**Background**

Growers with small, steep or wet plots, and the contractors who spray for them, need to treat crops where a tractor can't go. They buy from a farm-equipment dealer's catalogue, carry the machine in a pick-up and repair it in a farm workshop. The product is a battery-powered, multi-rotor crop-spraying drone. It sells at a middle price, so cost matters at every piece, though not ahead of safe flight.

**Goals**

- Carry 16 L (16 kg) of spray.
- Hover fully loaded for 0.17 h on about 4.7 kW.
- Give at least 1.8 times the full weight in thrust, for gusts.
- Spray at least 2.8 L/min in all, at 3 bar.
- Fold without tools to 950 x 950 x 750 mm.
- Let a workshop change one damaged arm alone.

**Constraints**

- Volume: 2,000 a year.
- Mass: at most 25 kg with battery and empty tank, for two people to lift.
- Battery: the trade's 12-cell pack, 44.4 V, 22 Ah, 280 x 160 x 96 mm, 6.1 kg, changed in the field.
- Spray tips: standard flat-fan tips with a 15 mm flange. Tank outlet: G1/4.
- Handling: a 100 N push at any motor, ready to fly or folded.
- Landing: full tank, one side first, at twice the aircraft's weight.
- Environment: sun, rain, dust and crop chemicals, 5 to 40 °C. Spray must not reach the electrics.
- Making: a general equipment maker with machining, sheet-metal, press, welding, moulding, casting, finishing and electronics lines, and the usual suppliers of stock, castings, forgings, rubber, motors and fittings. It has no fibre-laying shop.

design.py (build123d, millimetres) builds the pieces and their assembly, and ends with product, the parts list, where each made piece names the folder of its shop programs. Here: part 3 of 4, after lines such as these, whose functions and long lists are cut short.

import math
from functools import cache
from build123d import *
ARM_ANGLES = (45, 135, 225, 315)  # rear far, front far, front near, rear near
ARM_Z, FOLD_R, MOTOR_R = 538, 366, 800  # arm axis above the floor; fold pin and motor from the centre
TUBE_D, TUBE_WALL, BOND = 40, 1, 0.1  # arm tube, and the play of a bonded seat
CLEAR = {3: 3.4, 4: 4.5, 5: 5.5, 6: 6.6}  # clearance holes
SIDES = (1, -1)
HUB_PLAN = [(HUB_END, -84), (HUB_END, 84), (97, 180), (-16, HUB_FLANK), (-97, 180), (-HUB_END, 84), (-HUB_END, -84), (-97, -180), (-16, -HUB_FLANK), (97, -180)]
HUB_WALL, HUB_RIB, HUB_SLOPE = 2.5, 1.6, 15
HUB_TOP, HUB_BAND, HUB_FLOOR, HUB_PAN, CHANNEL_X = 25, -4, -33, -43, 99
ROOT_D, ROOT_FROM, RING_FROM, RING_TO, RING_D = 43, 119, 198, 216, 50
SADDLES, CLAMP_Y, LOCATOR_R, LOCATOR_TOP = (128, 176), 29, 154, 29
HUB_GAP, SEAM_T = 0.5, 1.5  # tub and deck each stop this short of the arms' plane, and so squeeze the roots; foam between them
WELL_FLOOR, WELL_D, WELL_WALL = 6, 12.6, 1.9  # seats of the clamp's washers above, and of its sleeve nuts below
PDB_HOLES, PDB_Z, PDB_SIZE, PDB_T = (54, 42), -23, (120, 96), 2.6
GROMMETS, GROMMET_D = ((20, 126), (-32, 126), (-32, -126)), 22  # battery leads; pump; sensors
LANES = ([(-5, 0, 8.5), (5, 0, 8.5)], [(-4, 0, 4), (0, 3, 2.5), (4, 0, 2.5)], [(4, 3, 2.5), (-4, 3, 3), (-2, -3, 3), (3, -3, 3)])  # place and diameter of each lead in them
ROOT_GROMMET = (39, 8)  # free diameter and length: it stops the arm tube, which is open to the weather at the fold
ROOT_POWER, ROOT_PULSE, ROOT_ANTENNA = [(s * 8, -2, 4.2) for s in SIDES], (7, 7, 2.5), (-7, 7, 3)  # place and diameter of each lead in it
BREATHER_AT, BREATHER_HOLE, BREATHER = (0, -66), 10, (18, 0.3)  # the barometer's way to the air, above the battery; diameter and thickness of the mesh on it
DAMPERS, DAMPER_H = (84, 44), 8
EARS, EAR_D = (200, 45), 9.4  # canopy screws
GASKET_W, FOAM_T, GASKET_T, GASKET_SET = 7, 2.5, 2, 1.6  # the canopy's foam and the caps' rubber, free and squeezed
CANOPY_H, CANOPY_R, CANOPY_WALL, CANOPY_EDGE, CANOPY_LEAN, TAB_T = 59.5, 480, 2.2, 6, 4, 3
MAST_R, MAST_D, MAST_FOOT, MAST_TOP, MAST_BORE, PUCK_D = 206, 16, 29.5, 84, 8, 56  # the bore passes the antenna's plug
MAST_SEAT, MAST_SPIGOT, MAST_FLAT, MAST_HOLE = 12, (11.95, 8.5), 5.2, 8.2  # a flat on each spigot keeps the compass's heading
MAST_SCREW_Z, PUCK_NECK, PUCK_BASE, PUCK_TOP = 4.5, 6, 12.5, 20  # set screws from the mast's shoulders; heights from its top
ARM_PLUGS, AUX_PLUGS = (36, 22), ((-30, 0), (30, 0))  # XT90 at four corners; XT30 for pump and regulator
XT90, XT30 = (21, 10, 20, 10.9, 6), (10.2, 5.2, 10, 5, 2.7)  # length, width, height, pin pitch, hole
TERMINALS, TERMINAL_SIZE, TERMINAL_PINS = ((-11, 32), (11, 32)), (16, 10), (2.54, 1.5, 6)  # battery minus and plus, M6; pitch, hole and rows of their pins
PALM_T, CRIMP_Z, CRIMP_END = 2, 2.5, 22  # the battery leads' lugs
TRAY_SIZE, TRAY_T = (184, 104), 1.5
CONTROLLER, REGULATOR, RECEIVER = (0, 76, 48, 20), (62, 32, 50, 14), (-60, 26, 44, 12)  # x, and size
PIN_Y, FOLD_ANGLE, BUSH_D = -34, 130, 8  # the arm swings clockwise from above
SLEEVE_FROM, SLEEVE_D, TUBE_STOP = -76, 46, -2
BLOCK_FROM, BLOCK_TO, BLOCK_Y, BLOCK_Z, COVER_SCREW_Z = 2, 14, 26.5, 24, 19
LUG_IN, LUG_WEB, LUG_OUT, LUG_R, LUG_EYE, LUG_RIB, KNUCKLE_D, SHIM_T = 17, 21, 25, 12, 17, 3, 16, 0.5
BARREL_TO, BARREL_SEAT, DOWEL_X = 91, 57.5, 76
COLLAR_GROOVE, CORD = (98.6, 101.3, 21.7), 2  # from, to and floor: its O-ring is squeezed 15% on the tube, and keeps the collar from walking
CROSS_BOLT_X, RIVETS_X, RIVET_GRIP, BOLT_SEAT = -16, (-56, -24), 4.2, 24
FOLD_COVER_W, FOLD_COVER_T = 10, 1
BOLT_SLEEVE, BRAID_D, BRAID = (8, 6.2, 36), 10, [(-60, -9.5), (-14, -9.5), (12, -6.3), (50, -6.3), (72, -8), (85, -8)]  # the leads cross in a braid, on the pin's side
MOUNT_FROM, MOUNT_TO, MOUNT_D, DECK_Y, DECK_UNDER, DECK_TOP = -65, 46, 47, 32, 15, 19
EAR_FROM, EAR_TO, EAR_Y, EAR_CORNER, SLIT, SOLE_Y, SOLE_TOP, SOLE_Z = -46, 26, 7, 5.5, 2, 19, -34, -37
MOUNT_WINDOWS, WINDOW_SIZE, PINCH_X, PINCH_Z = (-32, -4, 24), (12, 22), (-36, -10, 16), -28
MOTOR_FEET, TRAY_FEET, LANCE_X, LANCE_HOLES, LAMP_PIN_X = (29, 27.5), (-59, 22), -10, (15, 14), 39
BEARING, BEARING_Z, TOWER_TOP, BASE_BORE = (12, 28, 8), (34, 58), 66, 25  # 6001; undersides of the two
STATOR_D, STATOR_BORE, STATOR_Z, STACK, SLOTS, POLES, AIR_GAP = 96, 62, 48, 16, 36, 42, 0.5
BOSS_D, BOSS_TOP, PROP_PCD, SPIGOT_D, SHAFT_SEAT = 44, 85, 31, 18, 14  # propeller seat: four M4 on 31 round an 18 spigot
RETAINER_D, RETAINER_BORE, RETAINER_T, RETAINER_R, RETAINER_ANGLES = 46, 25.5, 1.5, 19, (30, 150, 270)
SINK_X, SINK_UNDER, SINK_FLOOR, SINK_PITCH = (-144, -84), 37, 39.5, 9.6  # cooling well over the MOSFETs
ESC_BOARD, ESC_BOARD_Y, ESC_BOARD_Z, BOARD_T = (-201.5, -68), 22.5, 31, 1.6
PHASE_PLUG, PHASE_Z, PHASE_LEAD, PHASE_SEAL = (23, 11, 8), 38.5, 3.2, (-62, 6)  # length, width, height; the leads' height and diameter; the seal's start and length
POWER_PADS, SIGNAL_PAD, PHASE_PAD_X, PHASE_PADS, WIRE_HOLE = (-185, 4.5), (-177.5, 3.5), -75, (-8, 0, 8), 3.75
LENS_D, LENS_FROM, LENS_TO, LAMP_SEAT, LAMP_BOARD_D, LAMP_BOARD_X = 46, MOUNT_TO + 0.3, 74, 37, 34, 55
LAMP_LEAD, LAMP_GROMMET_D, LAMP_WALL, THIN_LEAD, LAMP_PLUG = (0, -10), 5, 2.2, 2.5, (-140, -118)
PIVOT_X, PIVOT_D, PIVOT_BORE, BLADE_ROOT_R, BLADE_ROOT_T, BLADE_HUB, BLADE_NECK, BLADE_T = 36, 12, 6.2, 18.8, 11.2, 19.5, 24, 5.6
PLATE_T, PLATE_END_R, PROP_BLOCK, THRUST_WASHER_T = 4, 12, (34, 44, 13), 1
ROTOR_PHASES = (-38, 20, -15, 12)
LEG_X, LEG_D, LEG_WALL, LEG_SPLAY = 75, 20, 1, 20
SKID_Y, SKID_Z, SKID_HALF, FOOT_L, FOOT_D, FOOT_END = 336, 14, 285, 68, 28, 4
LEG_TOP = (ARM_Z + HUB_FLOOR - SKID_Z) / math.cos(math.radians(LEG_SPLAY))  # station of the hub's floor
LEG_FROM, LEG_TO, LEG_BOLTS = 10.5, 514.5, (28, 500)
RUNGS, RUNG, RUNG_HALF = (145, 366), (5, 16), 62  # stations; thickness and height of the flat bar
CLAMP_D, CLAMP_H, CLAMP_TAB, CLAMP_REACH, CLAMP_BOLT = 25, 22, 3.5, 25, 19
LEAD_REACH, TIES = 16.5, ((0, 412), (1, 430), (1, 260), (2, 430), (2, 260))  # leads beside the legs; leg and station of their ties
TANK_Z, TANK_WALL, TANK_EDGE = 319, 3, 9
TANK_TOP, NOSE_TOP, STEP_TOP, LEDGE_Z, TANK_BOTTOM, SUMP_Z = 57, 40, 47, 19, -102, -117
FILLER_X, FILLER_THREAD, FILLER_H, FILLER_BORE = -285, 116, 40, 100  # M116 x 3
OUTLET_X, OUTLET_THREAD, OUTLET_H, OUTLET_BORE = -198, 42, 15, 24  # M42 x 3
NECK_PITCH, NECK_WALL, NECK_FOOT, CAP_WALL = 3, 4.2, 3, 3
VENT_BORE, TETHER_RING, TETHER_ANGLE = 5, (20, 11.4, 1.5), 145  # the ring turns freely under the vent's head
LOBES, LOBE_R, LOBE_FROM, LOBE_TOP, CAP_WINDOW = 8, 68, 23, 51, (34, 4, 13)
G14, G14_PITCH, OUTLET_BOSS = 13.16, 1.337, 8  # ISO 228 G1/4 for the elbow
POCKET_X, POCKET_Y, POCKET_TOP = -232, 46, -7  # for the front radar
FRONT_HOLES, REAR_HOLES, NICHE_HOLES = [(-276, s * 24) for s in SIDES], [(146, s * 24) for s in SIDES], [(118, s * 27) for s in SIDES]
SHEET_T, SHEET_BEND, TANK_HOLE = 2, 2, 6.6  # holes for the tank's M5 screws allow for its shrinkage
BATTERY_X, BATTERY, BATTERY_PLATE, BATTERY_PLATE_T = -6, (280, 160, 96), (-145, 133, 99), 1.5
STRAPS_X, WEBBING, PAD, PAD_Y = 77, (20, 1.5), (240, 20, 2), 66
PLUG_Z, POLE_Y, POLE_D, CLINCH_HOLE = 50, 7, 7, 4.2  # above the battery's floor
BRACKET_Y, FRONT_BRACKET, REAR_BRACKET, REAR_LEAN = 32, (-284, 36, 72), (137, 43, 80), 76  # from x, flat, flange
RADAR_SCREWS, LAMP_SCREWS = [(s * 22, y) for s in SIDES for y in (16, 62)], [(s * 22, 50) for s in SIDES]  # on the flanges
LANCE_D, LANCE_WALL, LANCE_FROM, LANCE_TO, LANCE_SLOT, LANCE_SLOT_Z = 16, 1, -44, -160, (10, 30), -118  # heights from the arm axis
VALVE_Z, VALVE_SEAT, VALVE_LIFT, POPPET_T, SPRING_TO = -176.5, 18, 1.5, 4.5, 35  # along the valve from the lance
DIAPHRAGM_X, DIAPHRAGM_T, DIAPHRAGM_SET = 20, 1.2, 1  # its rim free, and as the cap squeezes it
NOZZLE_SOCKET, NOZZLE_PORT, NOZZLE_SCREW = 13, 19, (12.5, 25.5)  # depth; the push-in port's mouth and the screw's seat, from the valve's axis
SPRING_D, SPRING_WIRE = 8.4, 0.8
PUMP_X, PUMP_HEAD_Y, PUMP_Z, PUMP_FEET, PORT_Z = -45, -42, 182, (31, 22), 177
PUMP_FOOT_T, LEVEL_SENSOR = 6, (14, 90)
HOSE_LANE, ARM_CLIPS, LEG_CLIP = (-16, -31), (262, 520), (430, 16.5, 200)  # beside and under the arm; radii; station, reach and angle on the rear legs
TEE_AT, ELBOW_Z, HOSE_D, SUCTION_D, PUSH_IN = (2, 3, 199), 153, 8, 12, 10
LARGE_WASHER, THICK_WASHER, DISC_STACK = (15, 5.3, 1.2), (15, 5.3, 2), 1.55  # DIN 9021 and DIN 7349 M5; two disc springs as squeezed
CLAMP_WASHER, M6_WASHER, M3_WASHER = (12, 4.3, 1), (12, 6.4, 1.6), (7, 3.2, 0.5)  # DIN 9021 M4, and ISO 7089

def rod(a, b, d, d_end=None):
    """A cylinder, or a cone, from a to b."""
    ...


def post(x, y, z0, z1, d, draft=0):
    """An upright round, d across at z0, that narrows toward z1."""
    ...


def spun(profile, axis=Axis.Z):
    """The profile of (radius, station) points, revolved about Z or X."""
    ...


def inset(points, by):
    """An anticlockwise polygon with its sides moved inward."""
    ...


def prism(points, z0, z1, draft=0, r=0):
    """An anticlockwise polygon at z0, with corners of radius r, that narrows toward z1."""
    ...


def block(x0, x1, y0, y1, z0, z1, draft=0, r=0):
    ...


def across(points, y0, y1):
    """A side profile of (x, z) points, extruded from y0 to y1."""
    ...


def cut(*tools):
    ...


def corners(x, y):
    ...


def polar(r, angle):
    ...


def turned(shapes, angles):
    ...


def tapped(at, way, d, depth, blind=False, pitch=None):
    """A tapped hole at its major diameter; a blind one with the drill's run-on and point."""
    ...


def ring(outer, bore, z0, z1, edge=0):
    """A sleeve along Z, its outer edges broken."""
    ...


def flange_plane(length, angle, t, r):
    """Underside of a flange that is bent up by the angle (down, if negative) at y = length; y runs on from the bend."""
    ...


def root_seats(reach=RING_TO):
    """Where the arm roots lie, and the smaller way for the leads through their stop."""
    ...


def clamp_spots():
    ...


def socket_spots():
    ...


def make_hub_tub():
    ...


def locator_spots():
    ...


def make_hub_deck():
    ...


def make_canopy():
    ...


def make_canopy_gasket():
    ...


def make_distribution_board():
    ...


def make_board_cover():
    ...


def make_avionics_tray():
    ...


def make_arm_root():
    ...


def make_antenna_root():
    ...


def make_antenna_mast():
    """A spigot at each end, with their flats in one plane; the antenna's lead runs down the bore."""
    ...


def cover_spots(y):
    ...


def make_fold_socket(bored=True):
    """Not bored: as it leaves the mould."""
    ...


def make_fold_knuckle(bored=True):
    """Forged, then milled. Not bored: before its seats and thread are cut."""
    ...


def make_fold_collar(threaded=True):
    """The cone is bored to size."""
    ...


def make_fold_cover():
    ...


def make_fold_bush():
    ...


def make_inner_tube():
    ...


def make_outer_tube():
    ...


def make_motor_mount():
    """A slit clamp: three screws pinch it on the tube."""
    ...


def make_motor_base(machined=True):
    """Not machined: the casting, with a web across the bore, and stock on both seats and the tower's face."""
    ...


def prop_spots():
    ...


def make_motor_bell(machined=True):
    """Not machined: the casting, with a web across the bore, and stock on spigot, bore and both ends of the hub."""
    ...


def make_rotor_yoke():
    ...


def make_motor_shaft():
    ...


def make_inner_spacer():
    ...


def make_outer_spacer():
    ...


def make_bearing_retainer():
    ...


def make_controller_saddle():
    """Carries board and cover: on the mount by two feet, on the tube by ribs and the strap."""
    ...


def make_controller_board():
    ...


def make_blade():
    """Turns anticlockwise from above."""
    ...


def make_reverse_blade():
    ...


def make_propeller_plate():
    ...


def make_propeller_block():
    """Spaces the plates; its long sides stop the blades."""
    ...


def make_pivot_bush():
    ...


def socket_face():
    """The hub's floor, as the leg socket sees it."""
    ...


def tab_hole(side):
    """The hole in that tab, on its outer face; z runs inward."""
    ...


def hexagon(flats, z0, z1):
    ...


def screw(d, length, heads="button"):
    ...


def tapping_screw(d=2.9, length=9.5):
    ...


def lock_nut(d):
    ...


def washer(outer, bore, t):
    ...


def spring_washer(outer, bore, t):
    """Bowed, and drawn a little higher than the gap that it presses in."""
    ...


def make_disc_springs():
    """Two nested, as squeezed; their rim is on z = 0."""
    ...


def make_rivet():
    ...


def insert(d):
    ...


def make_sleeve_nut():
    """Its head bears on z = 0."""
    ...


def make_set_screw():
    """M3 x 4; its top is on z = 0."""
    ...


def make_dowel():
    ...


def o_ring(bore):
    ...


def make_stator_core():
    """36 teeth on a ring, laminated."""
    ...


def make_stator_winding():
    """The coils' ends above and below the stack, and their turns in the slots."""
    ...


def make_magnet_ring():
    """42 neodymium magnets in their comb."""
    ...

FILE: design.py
@cache
def make_thermal_pad():
    """The MOSFETs squeeze it by 0.4."""
    with BuildPart() as pad:
        add(block(SINK_X[0], SINK_X[1], -20, 20, SINK_UNDER - 2.5, SINK_UNDER))
    return pad.part


@cache
def power_socket(size):
    """The board's half of a plug: keyed by two cut corners."""
    length, width, high, *_ = size
    with BuildPart() as part:
        add([prism(plug_outline(length, width), 0, high / 2), prism(plug_outline(length - 2, width - 2), high / 2, high)])
    return part.part


def plug_outline(length, width):
    x, y = length / 2, width / 2
    return [(-x, -y), (x - y / 2, -y), (x, -y / 2), (x, y / 2), (x - y / 2, y), (-x, y)]


@cache
def power_plug(size, grip=7):
    length, width, high, *_ = size
    with BuildPart() as part:
        add(prism(plug_outline(length, width), high / 2, high + grip))
        cut(power_socket(size))
    return part.part


@cache
def make_power_terminal():
    (side, high), (pitch, hole, rows) = TERMINAL_SIZE, TERMINAL_PINS
    with BuildPart() as part:
        add(block(-side / 2, side / 2, -side / 2, side / 2, 0, high))
        with BuildSketch(), GridLocations(pitch, pitch, rows, rows):
            Circle(hole / 2 + 0.02)
        extrude(amount=-3.5)
        cut(post(0, 0, 1, high, 6))
    return part.part


@cache
def make_cable_lug():
    with BuildPart() as lug:
        add([post(0, 0, 0, PALM_T, 14), block(-4.5, 4.5, 0, 11, 0, PALM_T), rod((0, 9, CRIMP_Z), (0, CRIMP_END, CRIMP_Z), 9.5)])
        cut(post(0, 0, 0, PALM_T, 6.4), rod((0, 11.5, CRIMP_Z), (0, CRIMP_END, CRIMP_Z), 6))
    return lug.part


@cache
def make_lamp_plug():
    """Both halves of a sealed two-pole plug, on the lamp's lead."""
    start, end = LAMP_PLUG
    with BuildPart() as plug:
        add([rod((start, 0, 0), (end, 0, 0), 6), rod((start + 6, 0, 0), (end - 6, 0, 0), 8)])
        cut(rod((start, 0, 0), (end, 0, 0), THIN_LEAD))
    return plug.part


def grommet(d, wall, lip, leads):
    """A blind grommet with a hole for each lead, which it grips; a lead with a plug is laid in through a cut from the rim."""
    r = d / 2
    with BuildPart() as part:
        add(spun([(0, -lip), (r + lip, -lip), (r + 1.25 * lip, 0), (r, 0), (r, wall), (r + 1.25 * lip, wall), (r + lip / 2, wall + lip), (0, wall + lip)]))
        cut(*[post(x, y, -lip, wall + lip, lead) for x, y, lead in leads])
    return part.part


@cache
def make_mast_grommet():
    """Slit, to go on behind the plug: it stops the mast's bore, and lines the arm tube's hole."""
    with BuildPart() as bush:
        add(ring(MAST_BORE, 3.2, -2.5, 6, 0.5))
    return bush.part


def root_grommet(*more):
    """Slit, to go on behind the plugs: the arm tube's bore closes its cuts, and squeezes it onto the leads."""
    d, length = ROOT_GROMMET
    with BuildPart() as part:
        add(ring(d, 0, 0, length, 1))
        cut(*[post(x, y, 0, length, lead) for x, y, lead in (*ROOT_POWER, ROOT_PULSE, *more)])
    return part.part


@cache
def make_breather():
    d, thick = BREATHER
    with BuildPart() as mesh:
        add(post(0, 0, 0, thick, d))
    return mesh.part


def seam_tape(way):
    """The length of foam tape on the tub's rim, from one arm to the next, on the side that looks that way."""
    with BuildPart() as tape:
        add(prism(HUB_PLAN, 0, SEAM_T))
        cut(prism(inset(HUB_PLAN, HUB_WALL), 0, SEAM_T), *root_seats())
    return tape.solids().sort_by(way)[-1]


@cache
def make_cable_tie():
    """Round a leg along Z, and the leads beside it."""
    with BuildPart() as tie:
        for more, mode in ((1, Mode.ADD), (0, Mode.SUBTRACT)):
            r, bundle = LEG_D / 2 + more, 6.5 + more
            angle = math.degrees(math.acos((r - bundle) / LEAD_REACH))
            (x, y), (u, v) = polar(r, angle), polar(bundle, angle)
            with BuildSketch():
                with BuildLine():
                    ThreePointArc((x, y), (-r, 0), (x, -y))
                    Line((x, -y), (LEAD_REACH + u, -v))
                    ThreePointArc((LEAD_REACH + u, -v), (LEAD_REACH + bundle, 0), (LEAD_REACH + u, v))
                    Line((LEAD_REACH + u, v), (x, y))
                make_face()
            extrude(amount=1.8, both=True, mode=mode)
    return tie.part


@cache
def make_damper():
    """A rubber bobbin: M3 stud below, M3 thread above."""
    with BuildPart() as part:
        add(spun([(0, -5), (1.5, -5), (1.5, 0), (5, 0), (5, 1.5), (4, DAMPER_H / 2), (5, DAMPER_H - 1.5), (5, DAMPER_H), (1.5, DAMPER_H), (1.5, DAMPER_H - 5.5), (0, DAMPER_H - 5.5)]))
    return part.part


@cache
def avionics_case(sizes):
    """A cased unit on its adhesive pad, with a row of ports along each side."""
    _, length, width, high = sizes
    with BuildPart() as case:
        add(block(-length / 2, length / 2, -width / 2, width / 2, 0, high, r=3))
        chamfer(case.edges().group_by(Axis.Z)[-1], 1)
        cut(*[block(4 - length / 2, length / 2 - 4, s * width / 2, s * (width / 2 - 1.5), high / 2 - 3, high / 2 + 3) for s in SIDES])
    return case.part


def puck_tap():
    """For the set screw that bears on the mast's upper flat."""
    return (MAST_D / 2 + 3, 0, MAST_SCREW_Z), (-1, 0, 0), 3, MAST_D / 2 + 3 - MAST_FLAT


@cache
def make_antenna_base():
    """It flares from the mast, whose spigot it takes."""
    neck, r, deep = MAST_D / 2, PUCK_D / 2, MAST_SPIGOT[1] + 0.5
    with BuildPart() as base:
        add(spun([(MAST_SEAT / 2, 0), (neck + 0.5, 0), (neck + 1.5, PUCK_NECK - 2), (neck + 4, PUCK_NECK + 0.5), (r - 1, PUCK_NECK + 2.5), (r, PUCK_NECK + 4), (r, PUCK_BASE),
                  (MAST_BORE / 2, PUCK_BASE), (MAST_BORE / 2, deep), (MAST_SEAT / 2, deep)]))
        cut(tapped(*puck_tap()))
    return base.part

@cache
def make_antenna_dome():
    with BuildPart() as dome:
        add(post(0, 0, PUCK_BASE, PUCK_TOP, PUCK_D, 8))
        fillet(dome.edges().group_by(Axis.Z)[-1], 4.5)
    return dome.part


@cache
def make_battery():
    length, width, high = BATTERY
    with BuildPart() as pack:
        add(block(2 - length / 2, length / 2 - 2, 1.5 - width / 2, width / 2 - 1.5, 0, high - 2, r=4))
        add([block(s * length / 2, s * (length / 2 - 30), -width / 2, width / 2, 0, high, r=5) for s in SIDES])  # end caps
        with BuildSketch(Plane.XZ):  # side panels
            with Locations((0, high / 2 - 4)):
                RectangleRounded(length - 66, high - 16, 8)
        extrude(amount=width / 2, both=True)
        for x, z in [(x, high / 2 - 4 + z) for x, z in corners(length / 2 - 40, high / 2 - 15)] + [(length / 2 - 8, 26)]:  # the case's sunk screws
            for s in SIDES:
                cut(rod((x, s * width / 2, z), (x, s * (width / 2 - 1.4), z), 7))
                add(rod((x, s * (width / 2 - 1.4), z), (x, s * (width / 2 - 0.2), z), 5.5, 3))
        cut(block(length / 2 - 12, length / 2, -14, 14, PLUG_Z - 7, PLUG_Z + 7))  # the socket, and its two poles
        cut(*[rod((length / 2, s * POLE_Y, PLUG_Z), (length / 2 - 28, s * POLE_Y, PLUG_Z), POLE_D) for s in SIDES])
    return pack.part


@cache
def make_battery_plug():
    """Its pins point to -x; the hood is the grip by which the aircraft is isolated."""
    with BuildPart() as plug:
        add(block(-12, 0, -14, 14, -7, 7))
        hood = across([(0, -14), (10, -18), (48, -18), (58, -11), (63, -1), (56, 9), (38, 17), (6, 18), (0, 14)], -20, 20)
        add(hood.fillet(4, hood.edges()))
    return plug.part


@cache
def make_plug_pin():
    with BuildPart() as pin:
        add(spun([(0, -26), (POLE_D / 2 - 1, -26), (POLE_D / 2, -25), (POLE_D / 2, -12), (0, -12)], Axis.X))
    return pin.part


@cache
def make_battery_pad():
    with BuildPart() as pad:
        Box(*PAD, align=(Align.CENTER, Align.CENTER, Align.MIN))
    return pad.part


@cache
def make_battery_strap():
    (width, t), y, top = WEBBING, BATTERY[1] / 2, BATTERY_PLATE_T + PAD[2] + BATTERY[2] - 2
    with BuildPart() as strap:
        add(block(-width / 2, width / 2, -y - t, y + t, -t, top + t))
        cut(block(-width, width, -y, y, 0, top))
    return strap.part


@cache
def make_vent():
    """M8, with a collar for the tether's ring. Air enters under its hood by a cross hole."""
    collar, under = TETHER_RING[1] / 2 - 0.2, TETHER_RING[2] + 0.3
    with BuildPart() as vent:
        add(spun([(VENT_BORE / 2, -7), (4, -7), (4, 0), (collar, 0), (collar, under), (9, under), (9, 5), (7.5, 6), (0, 6), (0, 4.8), (VENT_BORE / 2, 4.8)]))
        cut(*turned([block(-10, 10, -2, 2, under + 1, 4.8)], (0, 90)))
    return vent.part


@cache
def make_duckbill():
    """The vent's rubber valve: its lips let air in as fast as the pump draws, and shut against slosh."""
    with BuildPart() as valve:
        add(post(0, 0, -7, -16, 6.6) & across([(-3.3, -7), (-3.3, -9), (-0.7, -16), (0.7, -16), (3.3, -9), (3.3, -7)], -4, 4))
        cut(post(0, 0, -7, -16, VENT_BORE) & across([(-2.5, -7), (-2.5, -9), (-0.1, -15.5), (-0.1, -16), (0.1, -16), (0.1, -15.5), (2.5, -9), (2.5, -7)], -4, 4))
    return valve.part


def push_in(mouth, way, hose, length):
    """Barrel, and bore, of a push-in port whose mouth looks along the way."""
    mouth, way = Vector(mouth), Vector(way)
    return rod(mouth, mouth - way * length, hose + 6), rod(mouth, mouth - way * PUSH_IN, hose) + rod(mouth, mouth - way * length, hose * 0.625)


@cache
def collet(hose, rim=3):
    """The release ring of a push-in port."""
    r = hose / 2
    with BuildPart() as part:
        add(spun([(r, 0), (r + 1.5, 0), (r + 1.5, 1), (r + rim, 1), (r + rim, 3), (r, 3)]))
    return part.part


@cache
def make_outlet_elbow():
    """From the cap's face: G1/4 above, a 12 mm port toward +x."""
    drop = ELBOW_Z - (TANK_Z + SUMP_Z - OUTLET_H - GASKET_SET - OUTLET_BOSS)
    barrel, bore = push_in((23, 0, drop), (1, 0, 0), SUCTION_D, 23)
    with BuildPart() as elbow:
        add([post(0, 0, 0, OUTLET_BOSS, G14), hexagon(19, 0, -6), post(0, 0, -6, drop, 16), barrel, Pos(0, 0, drop) * Solid.make_sphere(SUCTION_D / 2 + 3.2)])
        cut(bore, post(0, 0, OUTLET_BOSS, drop - 4, 8.5))
    return elbow.part


@cache
def make_pump_body():
    """123 x 76 x 59: head toward -y with its ports along x, motor behind it, feet on top. Origin on the shaft."""
    port, top = PORT_Z - PUMP_Z, TANK_Z + TANK_BOTTOM - SHEET_T - PUMP_Z
    inlet, outlet = push_in((-56, PUMP_HEAD_Y, port), (-1, 0, 0), SUCTION_D, 40), push_in((40, PUMP_HEAD_Y, port), (1, 0, 0), HOSE_D, 24)
    with BuildPart() as pump:
        add([Rot(-90, 0, 0) * block(-26, 26, -26, 26, -60, -20, r=7), rod((0, -64, 0), (0, -60, 0), 30, 34), rod((0, -20, 0), (0, 59, 0), 49), inlet[0], outlet[0]])
        add([block(-38, 38, -29, 29, top - PUMP_FOOT_T, top, r=4), block(-12, 12, -29, 29, 20, top - PUMP_FOOT_T)])
        add([rod((x, -62.5, z), (x, -60, z), 6.5) for x, z in corners(19, 19)] + [rod((0, y, 0), (0, y + 2, 0), 52) for y in range(30, 56, 5)])
        cut(inlet[1], outlet[1], rod((0, PUMP_HEAD_Y - 7, 0), (0, PUMP_HEAD_Y + 7, 0), 38))
        cut(rod((0, -30, 0), (0, 59, 0), 8.06), rod((0, -26, 0), (0, -14, 0), 26), rod((0, -4.1, 0), (0, 40.1, 0), 31))
        cut(*[post(x, y, top, top - PUMP_FOOT_T, CLEAR[4]) for x, y in corners(*PUMP_FEET)])
    return pump.part


@cache
def make_pump_rotor():
    with BuildPart() as rotor:
        add([rod((0, -29, 0), (0, 58, 0), 8), rod((0, -4, 0), (0, 40, 0), 30), rod((0, -24, 2), (0, -16, 2), 19)])  # shaft, magnets, eccentric
    return rotor.part


@cache
def make_flow_meter():
    """Its stem, toward -x, plugs into the pump."""
    barrel, bore = push_in((42, 0, 0), (1, 0, 0), HOSE_D, 14)
    with BuildPart() as meter:
        add([rod((-PUSH_IN, 0, 0), (5, 0, 0), HOSE_D), block(4, 30, -13, 13, -9, 9, r=5), barrel])
        cut(bore, rod((-PUSH_IN, 0, 0), (30, 0, 0), 5.2))
    return meter.part


def tee_ports():
    return [((0, -17, 0), (0, -1, 0)), ((0, 17, 0), (0, 1, 0)), ((17, 0, 0), (1, 0, 0))]


@cache
def make_hose_tee():
    ports = [push_in(mouth, way, HOSE_D, 17) for mouth, way in tee_ports()]
    with BuildPart() as tee:
        add([rod(*(mouth for mouth, _ in tee_ports()[:2]), HOSE_D + 6.4), ports[2][0]])
        cut(*[bore for _, bore in ports], Solid.make_sphere(3))
    return tee.part


def splitter_ports():
    return [((0, -17, 0), (0, -1, 0)), ((8, 19, 0), (0, 1, 0)), ((-8, 19, 0), (0, 1, 0))]


@cache
def make_hose_splitter():
    """A Y fitting, about its mounting hole."""
    ports = [push_in(mouth, way, HOSE_D, length) for (mouth, way), length in zip(splitter_ports(), (12, 23, 23))]
    with BuildPart() as splitter:
        add([barrel for barrel, _ in ports] + [block(-12, 12, -10, 4, -5, 5, r=3), post(0, 0, -7.2, 5, 6)])
        cut(*[bore for _, bore in ports], block(-10, 10, -6.5, -2.8, -2.8, 2.8), post(0, 0, -8, 8, 3.2))
    return splitter.part


@cache
def make_blanking_plug():
    with BuildPart() as plug:
        add([post(0, 0, -PUSH_IN, 3, HOSE_D), post(0, 0, 3, 4, 9)])
    return plug.part


def splitter_place(side):
    return Pos(0, 0, TANK_Z + TANK_BOTTOM - SHEET_T) * tab_hole(side) * Pos(0, 0, -7.2) * Rot(0, 180, 0)


def port(place, mouth, way):
    """A port of a placed fitting, in the product's frame."""
    at = (place * Pos(mouth)).position
    return at, (place * Pos(Vector(mouth) + Vector(way))).position - at


def hose(d, start, end, straight=(3, 3)):
    """A hose pushed into two ports, each (mouth, way): it leaves each by a straight, and two arcs join these."""
    (a, out), (b, back) = ((Vector(mouth), Vector(way)) for mouth, way in (start, end))
    p, q = a + out * straight[0], b + back * straight[1]
    span, along = (q - p).dot(q - p), (q - p).dot(out - back)
    tangent = span / (along + math.sqrt(along ** 2 + 2 * (1 + out.dot(back)) * span))
    middle = (p + q + (out + back) * tangent) / 2
    with BuildPart() as part:
        with BuildLine() as path:
            Line(a - out * PUSH_IN, p)
            first = TangentArc(p, middle, tangent=out)
            TangentArc(middle, q, tangent=first % 1)
            Line(q, b - back * PUSH_IN)
        with BuildSketch(Plane(a - out * PUSH_IN, z_dir=out)):
            Circle(d / 2)
            Circle(d * 0.32, mode=Mode.SUBTRACT)
        sweep(path=path.wire())
    return part.part


@cache
def make_suction_hose():
    """An S of radius 37."""
    return hose(SUCTION_D, ((OUTLET_X + 23, 0, ELBOW_Z), (1, 0, 0)), ((PUMP_X - 56, PUMP_HEAD_Y, PORT_Z), (-1, 0, 0)), (1, 3))


@cache
def make_meter_hose():
    """A half circle of radius 25."""
    start, tee = PUMP_X + 82, port(Pos(TEE_AT), *tee_ports()[2])
    return hose(HOSE_D, ((start, PUMP_HEAD_Y, PORT_Z), (1, 0, 0)), tee, (4, start + 4 - tee[0].X))


@cache
def branch_hose(side):
    return hose(HOSE_D, port(Pos(TEE_AT), *tee_ports()[side > 0]), port(splitter_place(side), *splitter_ports()[0]), (30, 3))


@cache
def hose_clip(tube, reach):
    """Snaps round a tube along Z, and holds the hose at that reach toward +x."""
    with BuildPart() as clip:
        with BuildSketch():
            Circle(tube / 2 + 1.5)
            Rectangle(reach, 4, align=(Align.MIN, Align.CENTER))
            with Locations((reach, 0)):
                Circle(HOSE_D / 2 + 1.7)
                Circle(HOSE_D / 2 + 0.3, mode=Mode.SUBTRACT)
            Circle(tube / 2, mode=Mode.SUBTRACT)
            Rectangle(tube, 0.7 * tube, align=(Align.MAX, Align.CENTER), mode=Mode.SUBTRACT)
        extrude(amount=3, both=True)
    return clip.part


def nozzle_tap():
    """For the screw that holds the body on the lance, and keeps its fan across the line of flight."""
    seat, z = NOZZLE_SCREW
    return (-seat, 0, z), (1, 0, 0), 3, seat - LANCE_D / 2 + 0.5


@cache
def make_nozzle_body():
    """Origin on the valve's axis. Its push-in port stands up inside the lance. Liquid fills the ring chamber round the seat, lifts the diaphragm and leaves by the seat's bore."""
    socket, (seat, screw_z) = LANCE_TO - VALVE_Z, NOZZLE_SCREW
    top = socket + NOZZLE_SOCKET
    with BuildPart() as body:
        add(spun([(0, top), (10, top), (10, socket), (9.3, socket - 1), (9.3, -20), (13, -21), (14, -23), (14, -32), (11, -35), (10.5, -46), (9, -46), (9, -62), (0, -62)]))
        add([rod((0, 0, 0), (DIAPHRAGM_X, 0, 0), 19.4), rod((0, 0, screw_z), (-seat, 0, screw_z), 7)])
        cut(post(0, 0, socket, top, LANCE_D + BOND), tapped(*nozzle_tap()))
        add(post(0, 0, socket, NOZZLE_PORT, LANCE_D - 2 * LANCE_WALL - 0.4))
        cut(post(0, 0, NOZZLE_PORT, NOZZLE_PORT - PUSH_IN, HOSE_D), post(0, 0, NOZZLE_PORT, 4, 4.4), rod((0, 0, 5.5), (14, 0, 5.5), 3))
        cut(spun([(3.4, 12), (7.5, 12), (7.5, DIAPHRAGM_X), (0, DIAPHRAGM_X), (0, VALVE_SEAT), (3.4, VALVE_SEAT)], Axis.X))
        cut(rod((0, 0, 0), (VALVE_SEAT, 0, 0), 4), post(0, 0, 2.2, -62, 4.6))
    return body.part


@cache
def make_valve_cap():
    """Its shoulder clamps the diaphragm's rim, so that the spring's chamber, which breathes through the end, stays dry."""
    stop, shoulder = VALVE_SEAT + POPPET_T + VALVE_LIFT, DIAPHRAGM_X + DIAPHRAGM_SET
    with BuildPart() as cap:
        add(spun([(9.7, 14), (14, 14), (15, 15), (15, 27), (8, 29), (8, 37), (7, 38), (0.6, 38), (0.6, SPRING_TO), (5, SPRING_TO), (5, stop), (7.5, stop), (7.5, shoulder), (9.7, shoulder)], Axis.X))
        add([Rot(45 * k, 0, 0) * rod((15.5, 0, 14.5), (26.5, 0, 14.5), 5) for k in range(8)])
    return cap.part


@cache
def make_valve_diaphragm():
    """Bonded in the poppet's groove; it flexes as that lifts."""
    with BuildPart() as diaphragm:
        add(spun([(4, DIAPHRAGM_X), (9.7, DIAPHRAGM_X), (9.7, DIAPHRAGM_X + DIAPHRAGM_T), (4, DIAPHRAGM_X + DIAPHRAGM_T)], Axis.X))
    return diaphragm.part


@cache
def make_valve_poppet():
    """The diaphragm's middle: a face for the seat, and behind it a plate and a pin for the spring."""
    behind, back = DIAPHRAGM_X + DIAPHRAGM_T, VALVE_SEAT + POPPET_T
    with BuildPart() as poppet:
        add(spun([(0, VALVE_SEAT), (4.6, VALVE_SEAT), (4.6, DIAPHRAGM_X), (4, DIAPHRAGM_X), (4, behind), (4.6, behind), (7.45, back - 0.6), (7.45, back), (3, back), (3, back + 5), (0, back + 5)], Axis.X))
    return poppet.part


@cache
def make_valve_spring():
    with BuildPart() as spring:
        add(ring(SPRING_D, SPRING_D - 2 * SPRING_WIRE, 0, SPRING_TO - VALVE_SEAT - POPPET_T))
    return spring.part


@cache
def make_nozzle_cap():
    """The quarter-turn cap with its two wings."""
    with BuildPart() as cap:
        add(spun([(0, -46), (12, -46), (13, -48), (13, -66), (9, -72), (0, -72)]))
        with BuildSketch(Plane.XZ):
            with Locations((0, -60)):
                Ellipse(19, 13.5)
        extrude(amount=2.5, both=True)
        cut(post(0, 0, -45, -62, 18), post(0, 0, -62, -65, 15), post(0, 0, -65, -75, 10))
    return cap.part


@cache
def make_spray_tip():
    """A 110 degree flat fan with the usual 15 mm flange; its slot spreads the fan across the line of flight."""
    with BuildPart() as tip:
        add(spun([(2.3, -62), (7.5, -62), (7.5, -65), (5, -65), (5, -76), (3, -80), (0.7, -80), (0.7, -76), (2.3, -74)]))
        cut(block(-0.5, 0.5, -6, 6, -78, -81))
    return tip.part


@cache
def make_front_radar():
    """In the frame of the bracket's flange; it looks toward -z."""
    with BuildPart() as radar:
        add(block(-38, 38, 2, 100, 0, -20, r=5))
        add(block(-32, 32, 8, 94, -20, -22, 30))
        cut(*[tapped((x, y, 0), (0, 0, -1), 3, 7) for x, y in RADAR_SCREWS])
    return radar.part


@cache
def make_status_lamp():
    with BuildPart() as lamp:
        add(block(-BRACKET_Y, BRACKET_Y, 18, REAR_BRACKET[2] + 2, SHEET_T, SHEET_T + 6, 10))
        cut(*[tapped((x, y, SHEET_T), (0, 0, 1), 3, 5) for x, y in LAMP_SCREWS])
    return lamp.part


@cache
def make_height_radar():
    """From the niche's ceiling, under the tank."""
    x = NICHE_HOLES[0][0]
    with BuildPart() as radar:
        add([block(x - 14, x + 26, -20, 20, 0, -19, r=4), block(x - 8, x + 8, -35, 35, 0, -3, r=4)])
        cut(*[post(*spot, 0, -3, TANK_HOLE) for spot in NICHE_HOLES])
    return radar.part


@cache
def make_level_sensor():
    """Capacitive: its nose passes the pump plate and reads the last liquid through the tank's floor."""
    with BuildPart() as sensor:
        add([block(-14, 14, -9, 9, 0, -9, r=4), post(0, 0, 0, SHEET_T - 0.2, 10)])
    return sensor.part


# ---------------------------------------------------------------- Assembly

UP, DOWN = (0, 0, 1), (0, 0, -1)
HUB, TANK = Pos(0, 0, ARM_Z), Pos(0, 0, TANK_Z)
ARMS = [Rot(0, 0, angle) * HUB for angle in ARM_ANGLES]
FOLDS = [arm * Pos(FOLD_R, 0, 0) for arm in ARMS]
PODS = [arm * Pos(MOTOR_R, 0, 0) for arm in ARMS]
PROPS = [Pos(pod.position) * Rot(0, 0, phase) for pod, phase in zip(PODS, ROTOR_PHASES)]
SPRAYING, MAST_ARM = (0, 3), 2  # the rear arms carry the lances, the near front one the antenna
LANCES = [PODS[k] * Pos(LANCE_X, 0, 0) for k in SPRAYING]
NOZZLES = [Pos(lance.position) * Pos(0, 0, VALVE_Z) for lance in LANCES]
LADDERS = [Rot(0, 0, angle) * Pos(0, -SKID_Y, SKID_Z) * Rot(-LEG_SPLAY, 0, 0) for angle in (0, 180)]  # near, far
LEGS = [ladder * Pos(s * LEG_X, 0, 0) for ladder in LADDERS for s in SIDES]
REAR_LEGS = [LEGS[3], LEGS[0]]
FILLER, OUTLET = TANK * Pos(FILLER_X, 0, NOSE_TOP), TANK * Pos(OUTLET_X, 0, SUMP_Z) * Rot(180, 0, 0)
PUMP, UNDER_TANK = Pos(PUMP_X, 0, PUMP_Z), TANK * Pos(0, 0, TANK_BOTTOM - SHEET_T)
SPLITTERS = [splitter_place(s) for s in SIDES]
FRONT = TANK * Pos(FRONT_BRACKET[0], 0, POCKET_TOP - SHEET_T) * Rot(0, 0, -90)
REAR = TANK * Pos(REAR_BRACKET[0], 0, STEP_TOP) * Rot(0, 0, -90)
FRONT_FLANGE = FRONT * flange_plane(FRONT_BRACKET[1], -90, SHEET_T, SHEET_BEND).location
REAR_FLANGE = REAR * flange_plane(REAR_BRACKET[1], -REAR_LEAN, SHEET_T, SHEET_BEND).location
BOARD, TRAY = HUB * Pos(0, 0, PDB_Z + PDB_T), HUB * Pos(0, 0, HUB_TOP + DAMPER_H + TRAY_T)
PACK = TANK * Pos(BATTERY_X, 0, TANK_TOP + BATTERY_PLATE_T + PAD[2])
PLUG = PACK * Pos(BATTERY[0] / 2, 0, PLUG_Z)
PLATE_Z = (BOSS_TOP, BOSS_TOP + PLATE_T + PROP_BLOCK[2])
PIVOTS = [Rot(0, 0, angle) * Pos(PIVOT_X, 0, 0) for angle in (0, 180)]
SLACK_FROM, SLACK_STEP, SLACK_R = 468, 9.5, 17  # the leads' coil in each outer tube
COUNT = {}


def aim(at, way):
    """A screw's place: its head looks along the way."""
    return Plane(at, z_dir=way).location


def on(name, part, frames, *places):
    """A copy at each place in each frame."""
    frames = frames if isinstance(frames, list) else [frames]
    COUNT[name] = len(frames) * max(len(places), 1)
    return [frame * place * part for frame in frames for place in places or [Pos()]]


def spots(points, z, way=UP):
    return [aim((x, y, z), way) for x, y in points]


def all_of(*names):
    return [f"{name}-{n + 1}" for name in names for n in range(COUNT[name])]


def share(k, *names, among=4):
    """The copies that belong to the k-th arm, leg, side or lance."""
    return [f"{name}-{n + 1}" for name in names for n in range(k * COUNT[name] // among, (k + 1) * COUNT[name] // among)]


def point(frame, *at):
    return [round(v, 2) for v in (frame * Pos(*at)).position]


def heading(frame, *way):
    return [round(v, 4) for v in ((frame * Pos(*way)).position - frame.position).normalized()]


def lead(d, finish, *path):
    """A cable or hose along the (body, point) corners of a path, bent at three diameters' radius or more."""
    points, through = [Vector(p) for _, p in path], []
    ways = [(b - a).normalized() for a, b in zip(points, points[1:])]
    for k, (body, _) in enumerate(path):
        before, after = ways[max(k - 1, 0)], ways[min(k, len(ways) - 1)]
        back = 3.1 * d * math.tan(math.radians(before.get_angle(after)) / 2)
        ends = [(points[k] - before * max(back, 3), before), (points[k] + after * max(back, 3), after)] if back > 0.05 else [(points[k], after)]
        through += [[body, [round(v, 2) for v in at], [round(v, 3) for v in way]] for at, way in ends]
    return {"d": d, "finish": finish, "through": through}


def path(body, frame, *points):
    return [(body, point(frame, *p)) for p in points]


def over_fold(k, y=0, z=0):
    """The braid's way past the cross bolt, the knuckle's wall and the dowel; or that of a lead in it."""
    return [(f"arm {k + 1}" if x > 0 else "frame", point(FOLDS[k], x, lane + y, z)) for x, lane in BRAID]


def along_arm(k, root, braid, phase, lane, pad):
    """From its place in the root through the braid, round two loose turns that pay out the 65 mm of a fold, then along a lane and up to a pad of the speed controller."""
    x, radii = MOTOR_R + pad[0], [14, *[SLACK_R] * 9, 14]
    slack = [(SLACK_FROM + SLACK_STEP * n, *polar(r, phase + 60 * n)) for n, r in enumerate(radii)]
    return (path("frame", ARMS[k], (ROOT_FROM - 10, *root), (RING_TO + 20, *root)) + over_fold(k, *braid)
            + path(f"arm {k + 1}", ARMS[k], *slack, (x - 30, *lane), (x, pad[1], lane[1]), (x, pad[1], ESC_BOARD_Z)))


def from_tray(x, side, unit=CONTROLLER, reach=40):
    """From a unit's ports, straight out over the tray."""
    return path("frame", TRAY, (x, side * (unit[2] / 2 - 1.5), unit[3] / 2), (x, side * reach, unit[3] / 2))


def down_leg(grommet, leg, lane, leave):
    """Out of the hub by a grommet, and down beside a leg to the station where it leaves it."""
    (x, y), (dx, dy, _) = GROMMETS[grommet], LANES[grommet][lane]
    side, end = math.copysign(1, y), math.copysign(1, LEGS[leg].position.X)
    outward = LEAD_REACH * SIDES[leg % 2]
    return (path("frame", HUB, (x + dx, y + dy, -10), (x + dx, y + dy, -53 + dx), (end * 104, y + dy - side * 8, -53 + dx))
            + path("frame", LEGS[leg], (outward, dx, 452), (outward, dx, leave)))


def wiring():
    cables = []
    for k, angle in enumerate(ARM_ANGLES):
        sx, sy = (math.copysign(1, v) for v in polar(1, angle))
        arm = f"arm {k + 1}"
        for s, (*root, d), colour in zip(SIDES, ROOT_POWER, ("red", "black")):
            pin = (sx * ARM_PLUGS[0] - s * sy * XT90[3] / 2, sy * ARM_PLUGS[1])
            start = path("frame", BOARD, (*pin, XT90[2] + 7), (*pin, 41)) + path("frame", ARMS[k], (76, s * 7, 17))
            pad = (POWER_PADS[0], s * POWER_PADS[1])
            cables.append(lead(d, f"{colour} rubber", *start, *along_arm(k, root, (-1, -s * 2.15), 210 + s * 40, (pad[1], -2), pad)))
        start = from_tray(sx * 24, sy) + path("frame", HUB, (sx * 24, sy * 40, 9))
        cables.append(lead(ROOT_PULSE[2], "white rubber", *start, *along_arm(k, ROOT_PULSE[:2], (2.1, 0), 290, (0, -9), SIGNAL_PAD)))
        cables.append(lead(BRAID_D, "black fabric", *over_fold(k)))
        cables += [lead(PHASE_LEAD, "black rubber", *path(arm, PODS[k], (PHASE_PAD_X + PHASE_PLUG[1] / 2, y, PHASE_Z), (-46, y, PHASE_Z), (-40, y, STATOR_Z - 3.5))) for y in PHASE_PADS]
        x, y = SIGNAL_PAD[0], -SIGNAL_PAD[1]
        cables.append(lead(THIN_LEAD, "black rubber", *path(arm, PODS[k], (x, y, ESC_BOARD_Z), (x, y, LAMP_LEAD[1]), (LAMP_PLUG[0], *LAMP_LEAD))))
        cables.append(lead(THIN_LEAD, "black rubber", *path(arm, PODS[k], (LAMP_PLUG[1], *LAMP_LEAD), (LAMP_BOARD_X, *LAMP_LEAD))))
    for (x, y), (dx, _, d), s, colour in zip(TERMINALS, LANES[0], (-1, 1), ("black", "red")):  # battery to distribution board
        gx, gy = GROMMETS[0][0] + dx, GROMMETS[0][1]
        z, end = PDB_Z + PDB_T + TERMINAL_SIZE[1] + CRIMP_Z, point(PLUG, 32, 20, s * 5)
        cables.append(lead(d, f"{colour} rubber", *path("frame", HUB, (x, y + CRIMP_END, z), (x, y + CRIMP_END + 10, z), (gx, gy, z + 7)), ("frame", (gx, gy, end[2])), ("frame", (end[0], gy, end[2])), ("frame", end)))
    tether, top = FILLER * Rot(0, 0, TETHER_ANGLE), FILLER_H + GASKET_SET + CAP_WALL + 3
    noose = [(*polar(FILLER_THREAD / 2 + 3.7, -30 * n), 2) for n in range(1, 13)]
    cables.append(lead(3, "black fabric", *path("frame", tether, (TETHER_RING[0] / 2, 0, top + 1.6), (32, 0, LOBE_TOP + 2), (LOBE_R + 8, 0, LOBE_TOP + 2), (LOBE_R + 34, 0, 42), (LOBE_R + 34, 0, 16),
                                                (LOBE_R + 6, -6, 2), *noose)))  # the cap's tether: 160 from its ring to where it is tied round the neck
    top = XT30[2] + 7
    cables += [
        lead(ROOT_ANTENNA[2], "black rubber", *from_tray(-12, -1), *path("frame", HUB, (-12, -40, 9)),
             *path("frame", ARMS[MAST_ARM], *[(ROOT_FROM + x, *ROOT_ANTENNA[:2]) for x in (-10, 15)], (MAST_R - 40, 0, 7), (MAST_R, 0, 7), (MAST_R, 0, MAST_TOP + PUCK_BASE))),  # antenna
        lead(3.5, "red rubber", *path("frame", BOARD, (*AUX_PLUGS[1], top), (*AUX_PLUGS[1], 44), (38, 39, 44)), *path("frame", TRAY, (38, 39, 24), (REGULATOR[0], 48, 24), (REGULATOR[0], 48, 7), (REGULATOR[0], 23.5, 7))),  # regulator
        lead(2.5, "black rubber", *from_tray(REGULATOR[0], -1, REGULATOR, 36), *from_tray(32, -1, reach=36)[::-1]),  # 5 V and pack voltage to the flight controller
        lead(2.5, "black rubber", *from_tray(RECEIVER[0], 1, RECEIVER, 36), *from_tray(-32, 1, reach=36)[::-1]),  # receiver
        lead(4, "black rubber", *path("frame", BOARD, (*AUX_PLUGS[0], top), (*AUX_PLUGS[0], 32), (-18, 60, 32)), *down_leg(1, 2, 0, 186), *path("frame", PUMP, (-8, 110, 0), (-8, 59, 0))),  # pump supply
        lead(2.5, "white rubber", *from_tray(-14, 1), *path("frame", HUB, (-14, 40, 6)), *down_leg(1, 2, 1, 190), *path("frame", PUMP, (6, 110, 6), (6, 59, 6))),  # pump signal
        lead(2.5, "black rubber", *from_tray(-6, 1), *path("frame", HUB, (-6, 40, 6)), *down_leg(1, 2, 2, 206), *path("frame", UNDER_TANK, (-40, LEVEL_SENSOR[1], -7), (LEVEL_SENSOR[0] - 14, LEVEL_SENSOR[1], -7))),  # level sensor
        lead(2.5, "black rubber", *from_tray(4, -1), *path("frame", HUB, (4, -40, 6)), *down_leg(2, 1, 0, 186), *path("frame", PUMP, (57, -100, PORT_Z - PUMP_Z), (57, PUMP_HEAD_Y - 13, PORT_Z - PUMP_Z))),  # flow meter
        lead(3, "black rubber", *from_tray(-4, -1), *path("frame", HUB, (-4, -40, 6)), *down_leg(2, 1, 1, 200), *path("frame", FRONT_FLANGE, (80, 90, -10), (38, 90, -10))),  # front radar
        lead(3, "black rubber", *from_tray(11, -1), *path("frame", HUB, (11, -40, 6)), *down_leg(2, 0, 2, 392), *path("frame", TANK, (156, -196, -68), (150, -130, -81), (138, -60, -87), (138, -20, -87))),  # height radar
        lead(3, "black rubber", *from_tray(17, -1), *path("frame", HUB, (17, -40, 6)), *down_leg(2, 0, 3, 398), *path("frame", TANK, (150, -200, -32), (180, -186, -62), (196, -150, -38)), *path("frame", REAR_FLANGE, (70, 70, 5), (31.5, 70, 5))),  # status lamp
    ]
    for k, splitter, leg, side in zip(SPRAYING, SPLITTERS, REAR_LEGS, SIDES):  # hoses to the lances
        mouth = splitter_ports()[2 if side > 0 else 1][0]
        clip, lance = polar(*LEG_CLIP[1:]), MOTOR_R + LANCE_X
        cables.append(lead(HOSE_D, "white plastic", *path("frame", splitter, (mouth[0], mouth[1] - PUSH_IN, 0), (mouth[0], mouth[1] + 40, 0)),
                           *path("frame", leg, (side * 18, -19, RUNGS[1] - 2), (-side * clip[0], clip[1], LEG_CLIP[0] - 22), (-side * clip[0], clip[1], LEG_CLIP[0] + 22), (side * 18, -23, 496)),
                           ("frame", (112, side * 188, 494)), *path("frame", ARMS[k], (ARM_CLIPS[0] - 22, *HOSE_LANE), (FOLD_R - 30, *HOSE_LANE)),
                           *path(f"arm {k + 1}", ARMS[k], (ARM_CLIPS[1] - 20, *HOSE_LANE), (ARM_CLIPS[1] + 30, *HOSE_LANE), (lance - 50, 0, HOSE_LANE[1]), (lance, 0, LANCE_SLOT_Z - 16), (lance, 0, VALVE_Z + NOZZLE_PORT - PUSH_IN))))
    return cables


if __name__ == "__main__":
    clamps = [Pos(s * LEG_X, 0, 0) * Rot(0, 0, 90 + 90 * s) for s in SIDES]
    clamp_x = [s * (LEG_X - CLAMP_BOLT) for s in SIDES]
    arm_plugs = [Pos(x, y) * Rot(0, 0, 180 * (y < 0)) for x, y in corners(*ARM_PLUGS)]
    cross_bolts, fork = (0, *LEG_BOLTS), LUG_OUT + THICK_WASHER[2]
    socket = Pos(0, 0, LEG_TOP) * socket_face().location
    blade = Pos(0, 0, PLATE_Z[1] - THRUST_WASHER_T - BLADE_ROOT_T / 2)
    phase_plug, crown = Pos(PHASE_PAD_X, 0, ESC_BOARD_Z + BOARD_T) * Rot(0, 0, 90), Pos(0, 0, FILLER_H + GASKET_SET + CAP_WALL + 3)
    lane = Rot(math.degrees(math.atan2(HOSE_LANE[0], -HOSE_LANE[1])), 0, 0) * Rot(0, 90, 0)
    tube_end = Pos(ROOT_FROM, 0, 0) * Plane.YZ.location
    assembly = Compound(children=[
        *on("Hub tub", make_hub_tub(), HUB),  # Hub tub
        *on("Hub deck", make_hub_deck(), HUB),  # Hub deck
        *on("Sleeve nut", make_sleeve_nut(), HUB, *spots(clamp_spots(), -WELL_FLOOR, DOWN)),  # Sleeve nut
        *on("Hub washer", washer(*CLAMP_WASHER), HUB, *spots(clamp_spots(), WELL_FLOOR)),  # Hub washer
        *on("Hub screw", screw(4, 10, "cap"), HUB, *spots(clamp_spots(), WELL_FLOOR + CLAMP_WASHER[2])),  # Hub screw
        *on("Socket insert", insert(4), HUB, *spots(socket_spots(), HUB_FLOOR, DOWN)),  # Socket insert
        *on("Board insert", insert(3), HUB, *spots(corners(*PDB_HOLES), PDB_Z)),  # Board insert
        *on("Deck insert", insert(3), HUB, *spots(corners(*DAMPERS), HUB_TOP), *spots(corners(*EARS), HUB_TOP + GASKET_SET), *spots(locator_spots(), LOCATOR_TOP)),  # Deck insert
        *on("Battery grommet", grommet(GROMMET_D, HUB_WALL, 2, LANES[0]), HUB, Pos(*GROMMETS[0], HUB_FLOOR)),  # Battery grommet
        *on("Pump grommet", grommet(GROMMET_D, HUB_WALL, 2, LANES[1]), HUB, Pos(*GROMMETS[1], HUB_FLOOR)),  # Pump grommet
        *on("Sensor grommet", grommet(GROMMET_D, HUB_WALL, 2, LANES[2]), HUB, Pos(*GROMMETS[2], HUB_FLOOR)),  # Sensor grommet
        *on("Breather", make_breather(), HUB, Pos(*BREATHER_AT, HUB_FLOOR + HUB_WALL)),  # Breather
        *on("Side seam tape", seam_tape(Axis.Y), HUB, Pos(0, 0, -HUB_GAP), Pos(0, 0, SEAM_T - HUB_GAP) * Rot(180, 0, 0)),  # Side seam tape
        *on("End seam tape", seam_tape(Axis.X), HUB, *[Rot(0, 0, a) * Pos(0, 0, -HUB_GAP) for a in (0, 180)]),  # End seam tape
        *on("Distribution board", make_distribution_board(), HUB, Pos(0, 0, PDB_Z)),  # Distribution board
        *on("Arm socket", power_socket(XT90), BOARD, *arm_plugs),  # Arm socket
        *on("Arm plug", power_plug(XT90), BOARD, *arm_plugs),  # Arm plug
        *on("Service socket", power_socket(XT30), BOARD, *[Pos(*p) for p in AUX_PLUGS]),  # Service socket
        *on("Service plug", power_plug(XT30), BOARD, *[Pos(*p) for p in AUX_PLUGS]),  # Service plug
        *on("Power terminal", make_power_terminal(), BOARD, *[Pos(*p) for p in TERMINALS]),  # Power terminal
        *on("Cable lug", make_cable_lug(), BOARD, *[Pos(*p, TERMINAL_SIZE[1]) for p in TERMINALS]),  # Cable lug
        *on("Terminal washer", washer(12, 6.4, 0.5), BOARD, *spots(TERMINALS, TERMINAL_SIZE[1] + PALM_T)),  # Terminal washer
        *on("Terminal screw", screw(6, 10), BOARD, *spots(TERMINALS, TERMINAL_SIZE[1] + PALM_T + 0.5)),  # Terminal screw
        *on("Board cover", make_board_cover(), BOARD),  # Board cover
        *on("Board screw", screw(3, 10, "cap"), BOARD, *spots(corners(*PDB_HOLES), 2)),  # Board screw
        *on("Damper", make_damper(), HUB, *spots(corners(*DAMPERS), HUB_TOP)),  # Damper
        *on("Avionics tray", make_avionics_tray(), TRAY, Pos(0, 0, -TRAY_T)),  # Avionics tray
        *on("Tray screw", screw(3, 6), TRAY, *spots(corners(*DAMPERS), 0)),  # Tray screw
        *on("Flight controller", avionics_case(CONTROLLER), TRAY, Pos(CONTROLLER[0], 0, 0)),  # Flight controller
        *on("Regulator", avionics_case(REGULATOR), TRAY, Pos(REGULATOR[0], 0, 0)),  # Regulator

        *on("Receiver", avionics_case(RECEIVER), TRAY, Pos(RECEIVER[0], 0, 0)),  # Receiver
        *on("Canopy gasket", make_canopy_gasket(), HUB, Pos(0, 0, HUB_TOP)),  # Canopy gasket
        *on("Canopy", make_canopy(), HUB, Pos(0, 0, HUB_TOP + GASKET_SET)),  # Canopy
        *on("Canopy screw", screw(3, 8), HUB, *spots(corners(*EARS), HUB_TOP + GASKET_SET + TAB_T)),  # Canopy screw
        *on("Antenna mast", make_antenna_mast(), ARMS[MAST_ARM], Pos(MAST_R, 0, MAST_FOOT)),  # Antenna mast
        *on("Mast grommet", make_mast_grommet(), ARMS[MAST_ARM], Pos(MAST_R, 0, MAST_FOOT - MAST_SPIGOT[1])),  # Mast grommet
        *on("Mast screw", make_set_screw(), ARMS[MAST_ARM], *spots([(MAST_R + MAST_FLAT + 4, 0)], MAST_FOOT - MAST_SCREW_Z, (1, 0, 0)), *spots([(MAST_R + MAST_FLAT + 4, 0)], MAST_TOP + MAST_SCREW_Z, (1, 0, 0))),  # Mast screw
        *on("Antenna base", make_antenna_base(), ARMS[MAST_ARM], Pos(MAST_R, 0, MAST_TOP)),  # Antenna base
        *on("Antenna dome", make_antenna_dome(), ARMS[MAST_ARM], Pos(MAST_R, 0, MAST_TOP)),  # Antenna dome
        # Arms
        *on("Arm root", make_arm_root(), [arm for arm in ARMS if arm is not ARMS[MAST_ARM]]),  # Arm root
        *on("Antenna root", make_antenna_root(), ARMS[MAST_ARM]),  # Antenna root
        *on("Root locator", screw(3, 12), HUB, *spots(locator_spots(), LOCATOR_TOP)),  # Root locator
        *on("Inner tube", make_inner_tube(), ARMS, Pos(ROOT_FROM, 0, 0)),  # Inner tube
        *on("Arm grommet", root_grommet(), [arm for arm in ARMS if arm is not ARMS[MAST_ARM]], tube_end),  # Arm grommet
        *on("Antenna arm grommet", root_grommet(ROOT_ANTENNA), ARMS[MAST_ARM], tube_end),  # Antenna arm grommet
        *on("Fold socket", make_fold_socket(), FOLDS),  # Fold socket
        *on("Sleeve rivet", make_rivet(), FOLDS, *[aim((x, s * SLEEVE_D / 2, 0), (0, s, 0)) for s in SIDES for x in RIVETS_X]),  # Sleeve rivet
        *on("Bolt sleeve", washer(*BOLT_SLEEVE), FOLDS, Pos(CROSS_BOLT_X, 0, -BOLT_SLEEVE[2] / 2)),  # Bolt sleeve
        *on("Cross washer", washer(*M6_WASHER), FOLDS, *[aim((CROSS_BOLT_X, 0, s * BOLT_SEAT), (0, 0, s)) for s in SIDES]),  # Cross washer
        *on("Cross bolt", screw(6, 60), FOLDS, Pos(CROSS_BOLT_X, 0, BOLT_SEAT + M6_WASHER[2])),  # Cross bolt
        *on("Cross nut", lock_nut(6), FOLDS, aim((CROSS_BOLT_X, 0, -BOLT_SEAT - M6_WASHER[2]), DOWN)),  # Cross nut
        *on("Fold cover", make_fold_cover(), FOLDS, Pos((BLOCK_FROM + BLOCK_TO) / 2, BLOCK_Y, 0) * Rot(-90, 0, 0)),  # Fold cover
        *on("Cover screw", tapping_screw(), FOLDS, *[aim(p, (0, 1, 0)) for p in cover_spots(BLOCK_Y + FOLD_COVER_T)]),  # Cover screw
        *on("Fold bush", make_fold_bush(), FOLDS, Pos(0, PIN_Y, 0)),  # Fold bush
        *on("Fold shim", washer(KNUCKLE_D, BUSH_D + 0.1, SHIM_T), FOLDS, *[aim((0, PIN_Y, s * LUG_IN), (0, 0, -s)) for s in SIDES]),  # Fold shim
        *on("Fold washer", washer(*THICK_WASHER), FOLDS, *[aim((0, PIN_Y, s * LUG_OUT), (0, 0, s)) for s in SIDES]),  # Fold washer
        *on("Fold bolt", screw(5, 65, "cap"), FOLDS, Pos(0, PIN_Y, fork)),  # Fold bolt
        *on("Fold disc springs", make_disc_springs(), FOLDS, aim((0, PIN_Y, -fork), DOWN)),  # Fold disc springs
        *on("Fold nut", lock_nut(5), FOLDS, aim((0, PIN_Y, -fork - DISC_STACK), DOWN)),  # Fold nut
        *on("Fold knuckle", make_fold_knuckle(), FOLDS),  # Fold knuckle
        *on("Knuckle dowel", make_dowel(), FOLDS, Pos(DOWEL_X, 0, -22)),  # Knuckle dowel
        *on("Fold collar", make_fold_collar(), FOLDS),  # Fold collar
        *on("Collar ring", o_ring(TUBE_D), FOLDS, aim((sum(COLLAR_GROOVE[:2]) / 2, 0, 0), (1, 0, 0))),  # Collar ring
        *on("Outer tube", make_outer_tube(), FOLDS, Pos(BARREL_SEAT, 0, 0)),  # Outer tube
        # Pods
        *on("Motor mount", make_motor_mount(), PODS),  # Motor mount
        *on("Pinch screw", screw(4, 14, "cap"), PODS, *[aim((x, EAR_Y, PINCH_Z), (0, 1, 0)) for x in PINCH_X]),  # Pinch screw
        *on("Motor screw", screw(4, 14, "cap"), PODS, *spots(corners(*MOTOR_FEET), DECK_UNDER, DOWN)),  # Motor screw
        *on("Motor base", make_motor_base(), PODS),  # Motor base
        *on("Bearing outer ring", washer(BEARING[1], 17.7, BEARING[2]), PODS, *[Pos(0, 0, z) for z in BEARING_Z]),  # Bearing outer ring
        *on("Bearing inner ring", washer(17.1, BEARING[0], BEARING[2]), PODS, *[Pos(0, 0, z) for z in BEARING_Z]),  # Bearing inner ring
        *on("Outer spacer", make_outer_spacer(), PODS),  # Outer spacer
        *on("Inner spacer", make_inner_spacer(), PODS),  # Inner spacer
        *on("Bearing retainer", make_bearing_retainer(), PODS, Pos(0, 0, TOWER_TOP)),  # Bearing retainer
        *on("Retainer screw", screw(3, 8), PODS, *spots([polar(RETAINER_R, a) for a in RETAINER_ANGLES], TOWER_TOP + RETAINER_T)),  # Retainer screw
        *on("Stator core", make_stator_core(), PODS),  # Stator core
        *on("Stator winding", make_stator_winding(), PODS),  # Stator winding
        *on("Magnet ring", make_magnet_ring(), PROPS),  # Magnet ring
        *on("Rotor yoke", make_rotor_yoke(), PROPS),  # Rotor yoke
        *on("Motor bell", make_motor_bell(), PROPS),  # Motor bell
        *on("Motor shaft", make_motor_shaft(), PROPS),  # Motor shaft
        *on("Shaft washer", washer(*LARGE_WASHER), PROPS, Pos(0, 0, BEARING_Z[0] - LARGE_WASHER[2])),  # Shaft washer
        *on("Shaft screw", screw(5, 10), PROPS, aim((0, 0, BEARING_Z[0] - LARGE_WASHER[2]), DOWN)),  # Shaft screw
        *on("Propeller plate", make_propeller_plate(), PROPS, *[Pos(0, 0, z) for z in PLATE_Z]),  # Propeller plate
        *on("Propeller block", make_propeller_block(), PROPS, Pos(0, 0, BOSS_TOP + PLATE_T)),  # Propeller block
        *on("Propeller screw", screw(4, 30), PROPS, *spots(prop_spots(), PLATE_Z[1] + PLATE_T)),  # Propeller screw
        *on("Pivot bush", make_pivot_bush(), PROPS, *[p * Pos(0, 0, BOSS_TOP + PLATE_T) for p in PIVOTS]),  # Pivot bush
        *on("Blade wave washer", spring_washer(19, PIVOT_D + 0.5, 0.5), PROPS, *[p * Pos(0, 0, BOSS_TOP + PLATE_T) for p in PIVOTS]),  # Blade wave washer
        *on("Thrust washer", washer(20, PIVOT_D + 0.2, THRUST_WASHER_T), PROPS, *[p * Pos(0, 0, PLATE_Z[1] - THRUST_WASHER_T) for p in PIVOTS]),  # Thrust washer
        *on("Pivot washer", washer(*M6_WASHER), PROPS, *[p * Pos(0, 0, PLATE_Z[1] + PLATE_T) for p in PIVOTS]),  # Pivot washer
        *on("Pivot bolt", screw(6, 30), PROPS, *[p * Pos(0, 0, PLATE_Z[1] + PLATE_T + M6_WASHER[2]) for p in PIVOTS]),  # Pivot bolt
        *on("Pivot nut", lock_nut(6), PROPS, *[p * aim((0, 0, BOSS_TOP), DOWN) for p in PIVOTS]),  # Pivot nut
        *on("Blade", make_blade(), PROPS[::2], *[p * blade for p in PIVOTS]),  # Blade
        *on("Reverse blade", make_reverse_blade(), PROPS[1::2], *[p * blade for p in PIVOTS]),  # Reverse blade
        *on("Controller saddle", make_controller_saddle(), PODS),  # Controller saddle
        *on("Controller board", make_controller_board(), PODS, Pos(0, 0, ESC_BOARD_Z)),  # Controller board
        *on("Thermal pad", make_thermal_pad(), PODS),  # Thermal pad
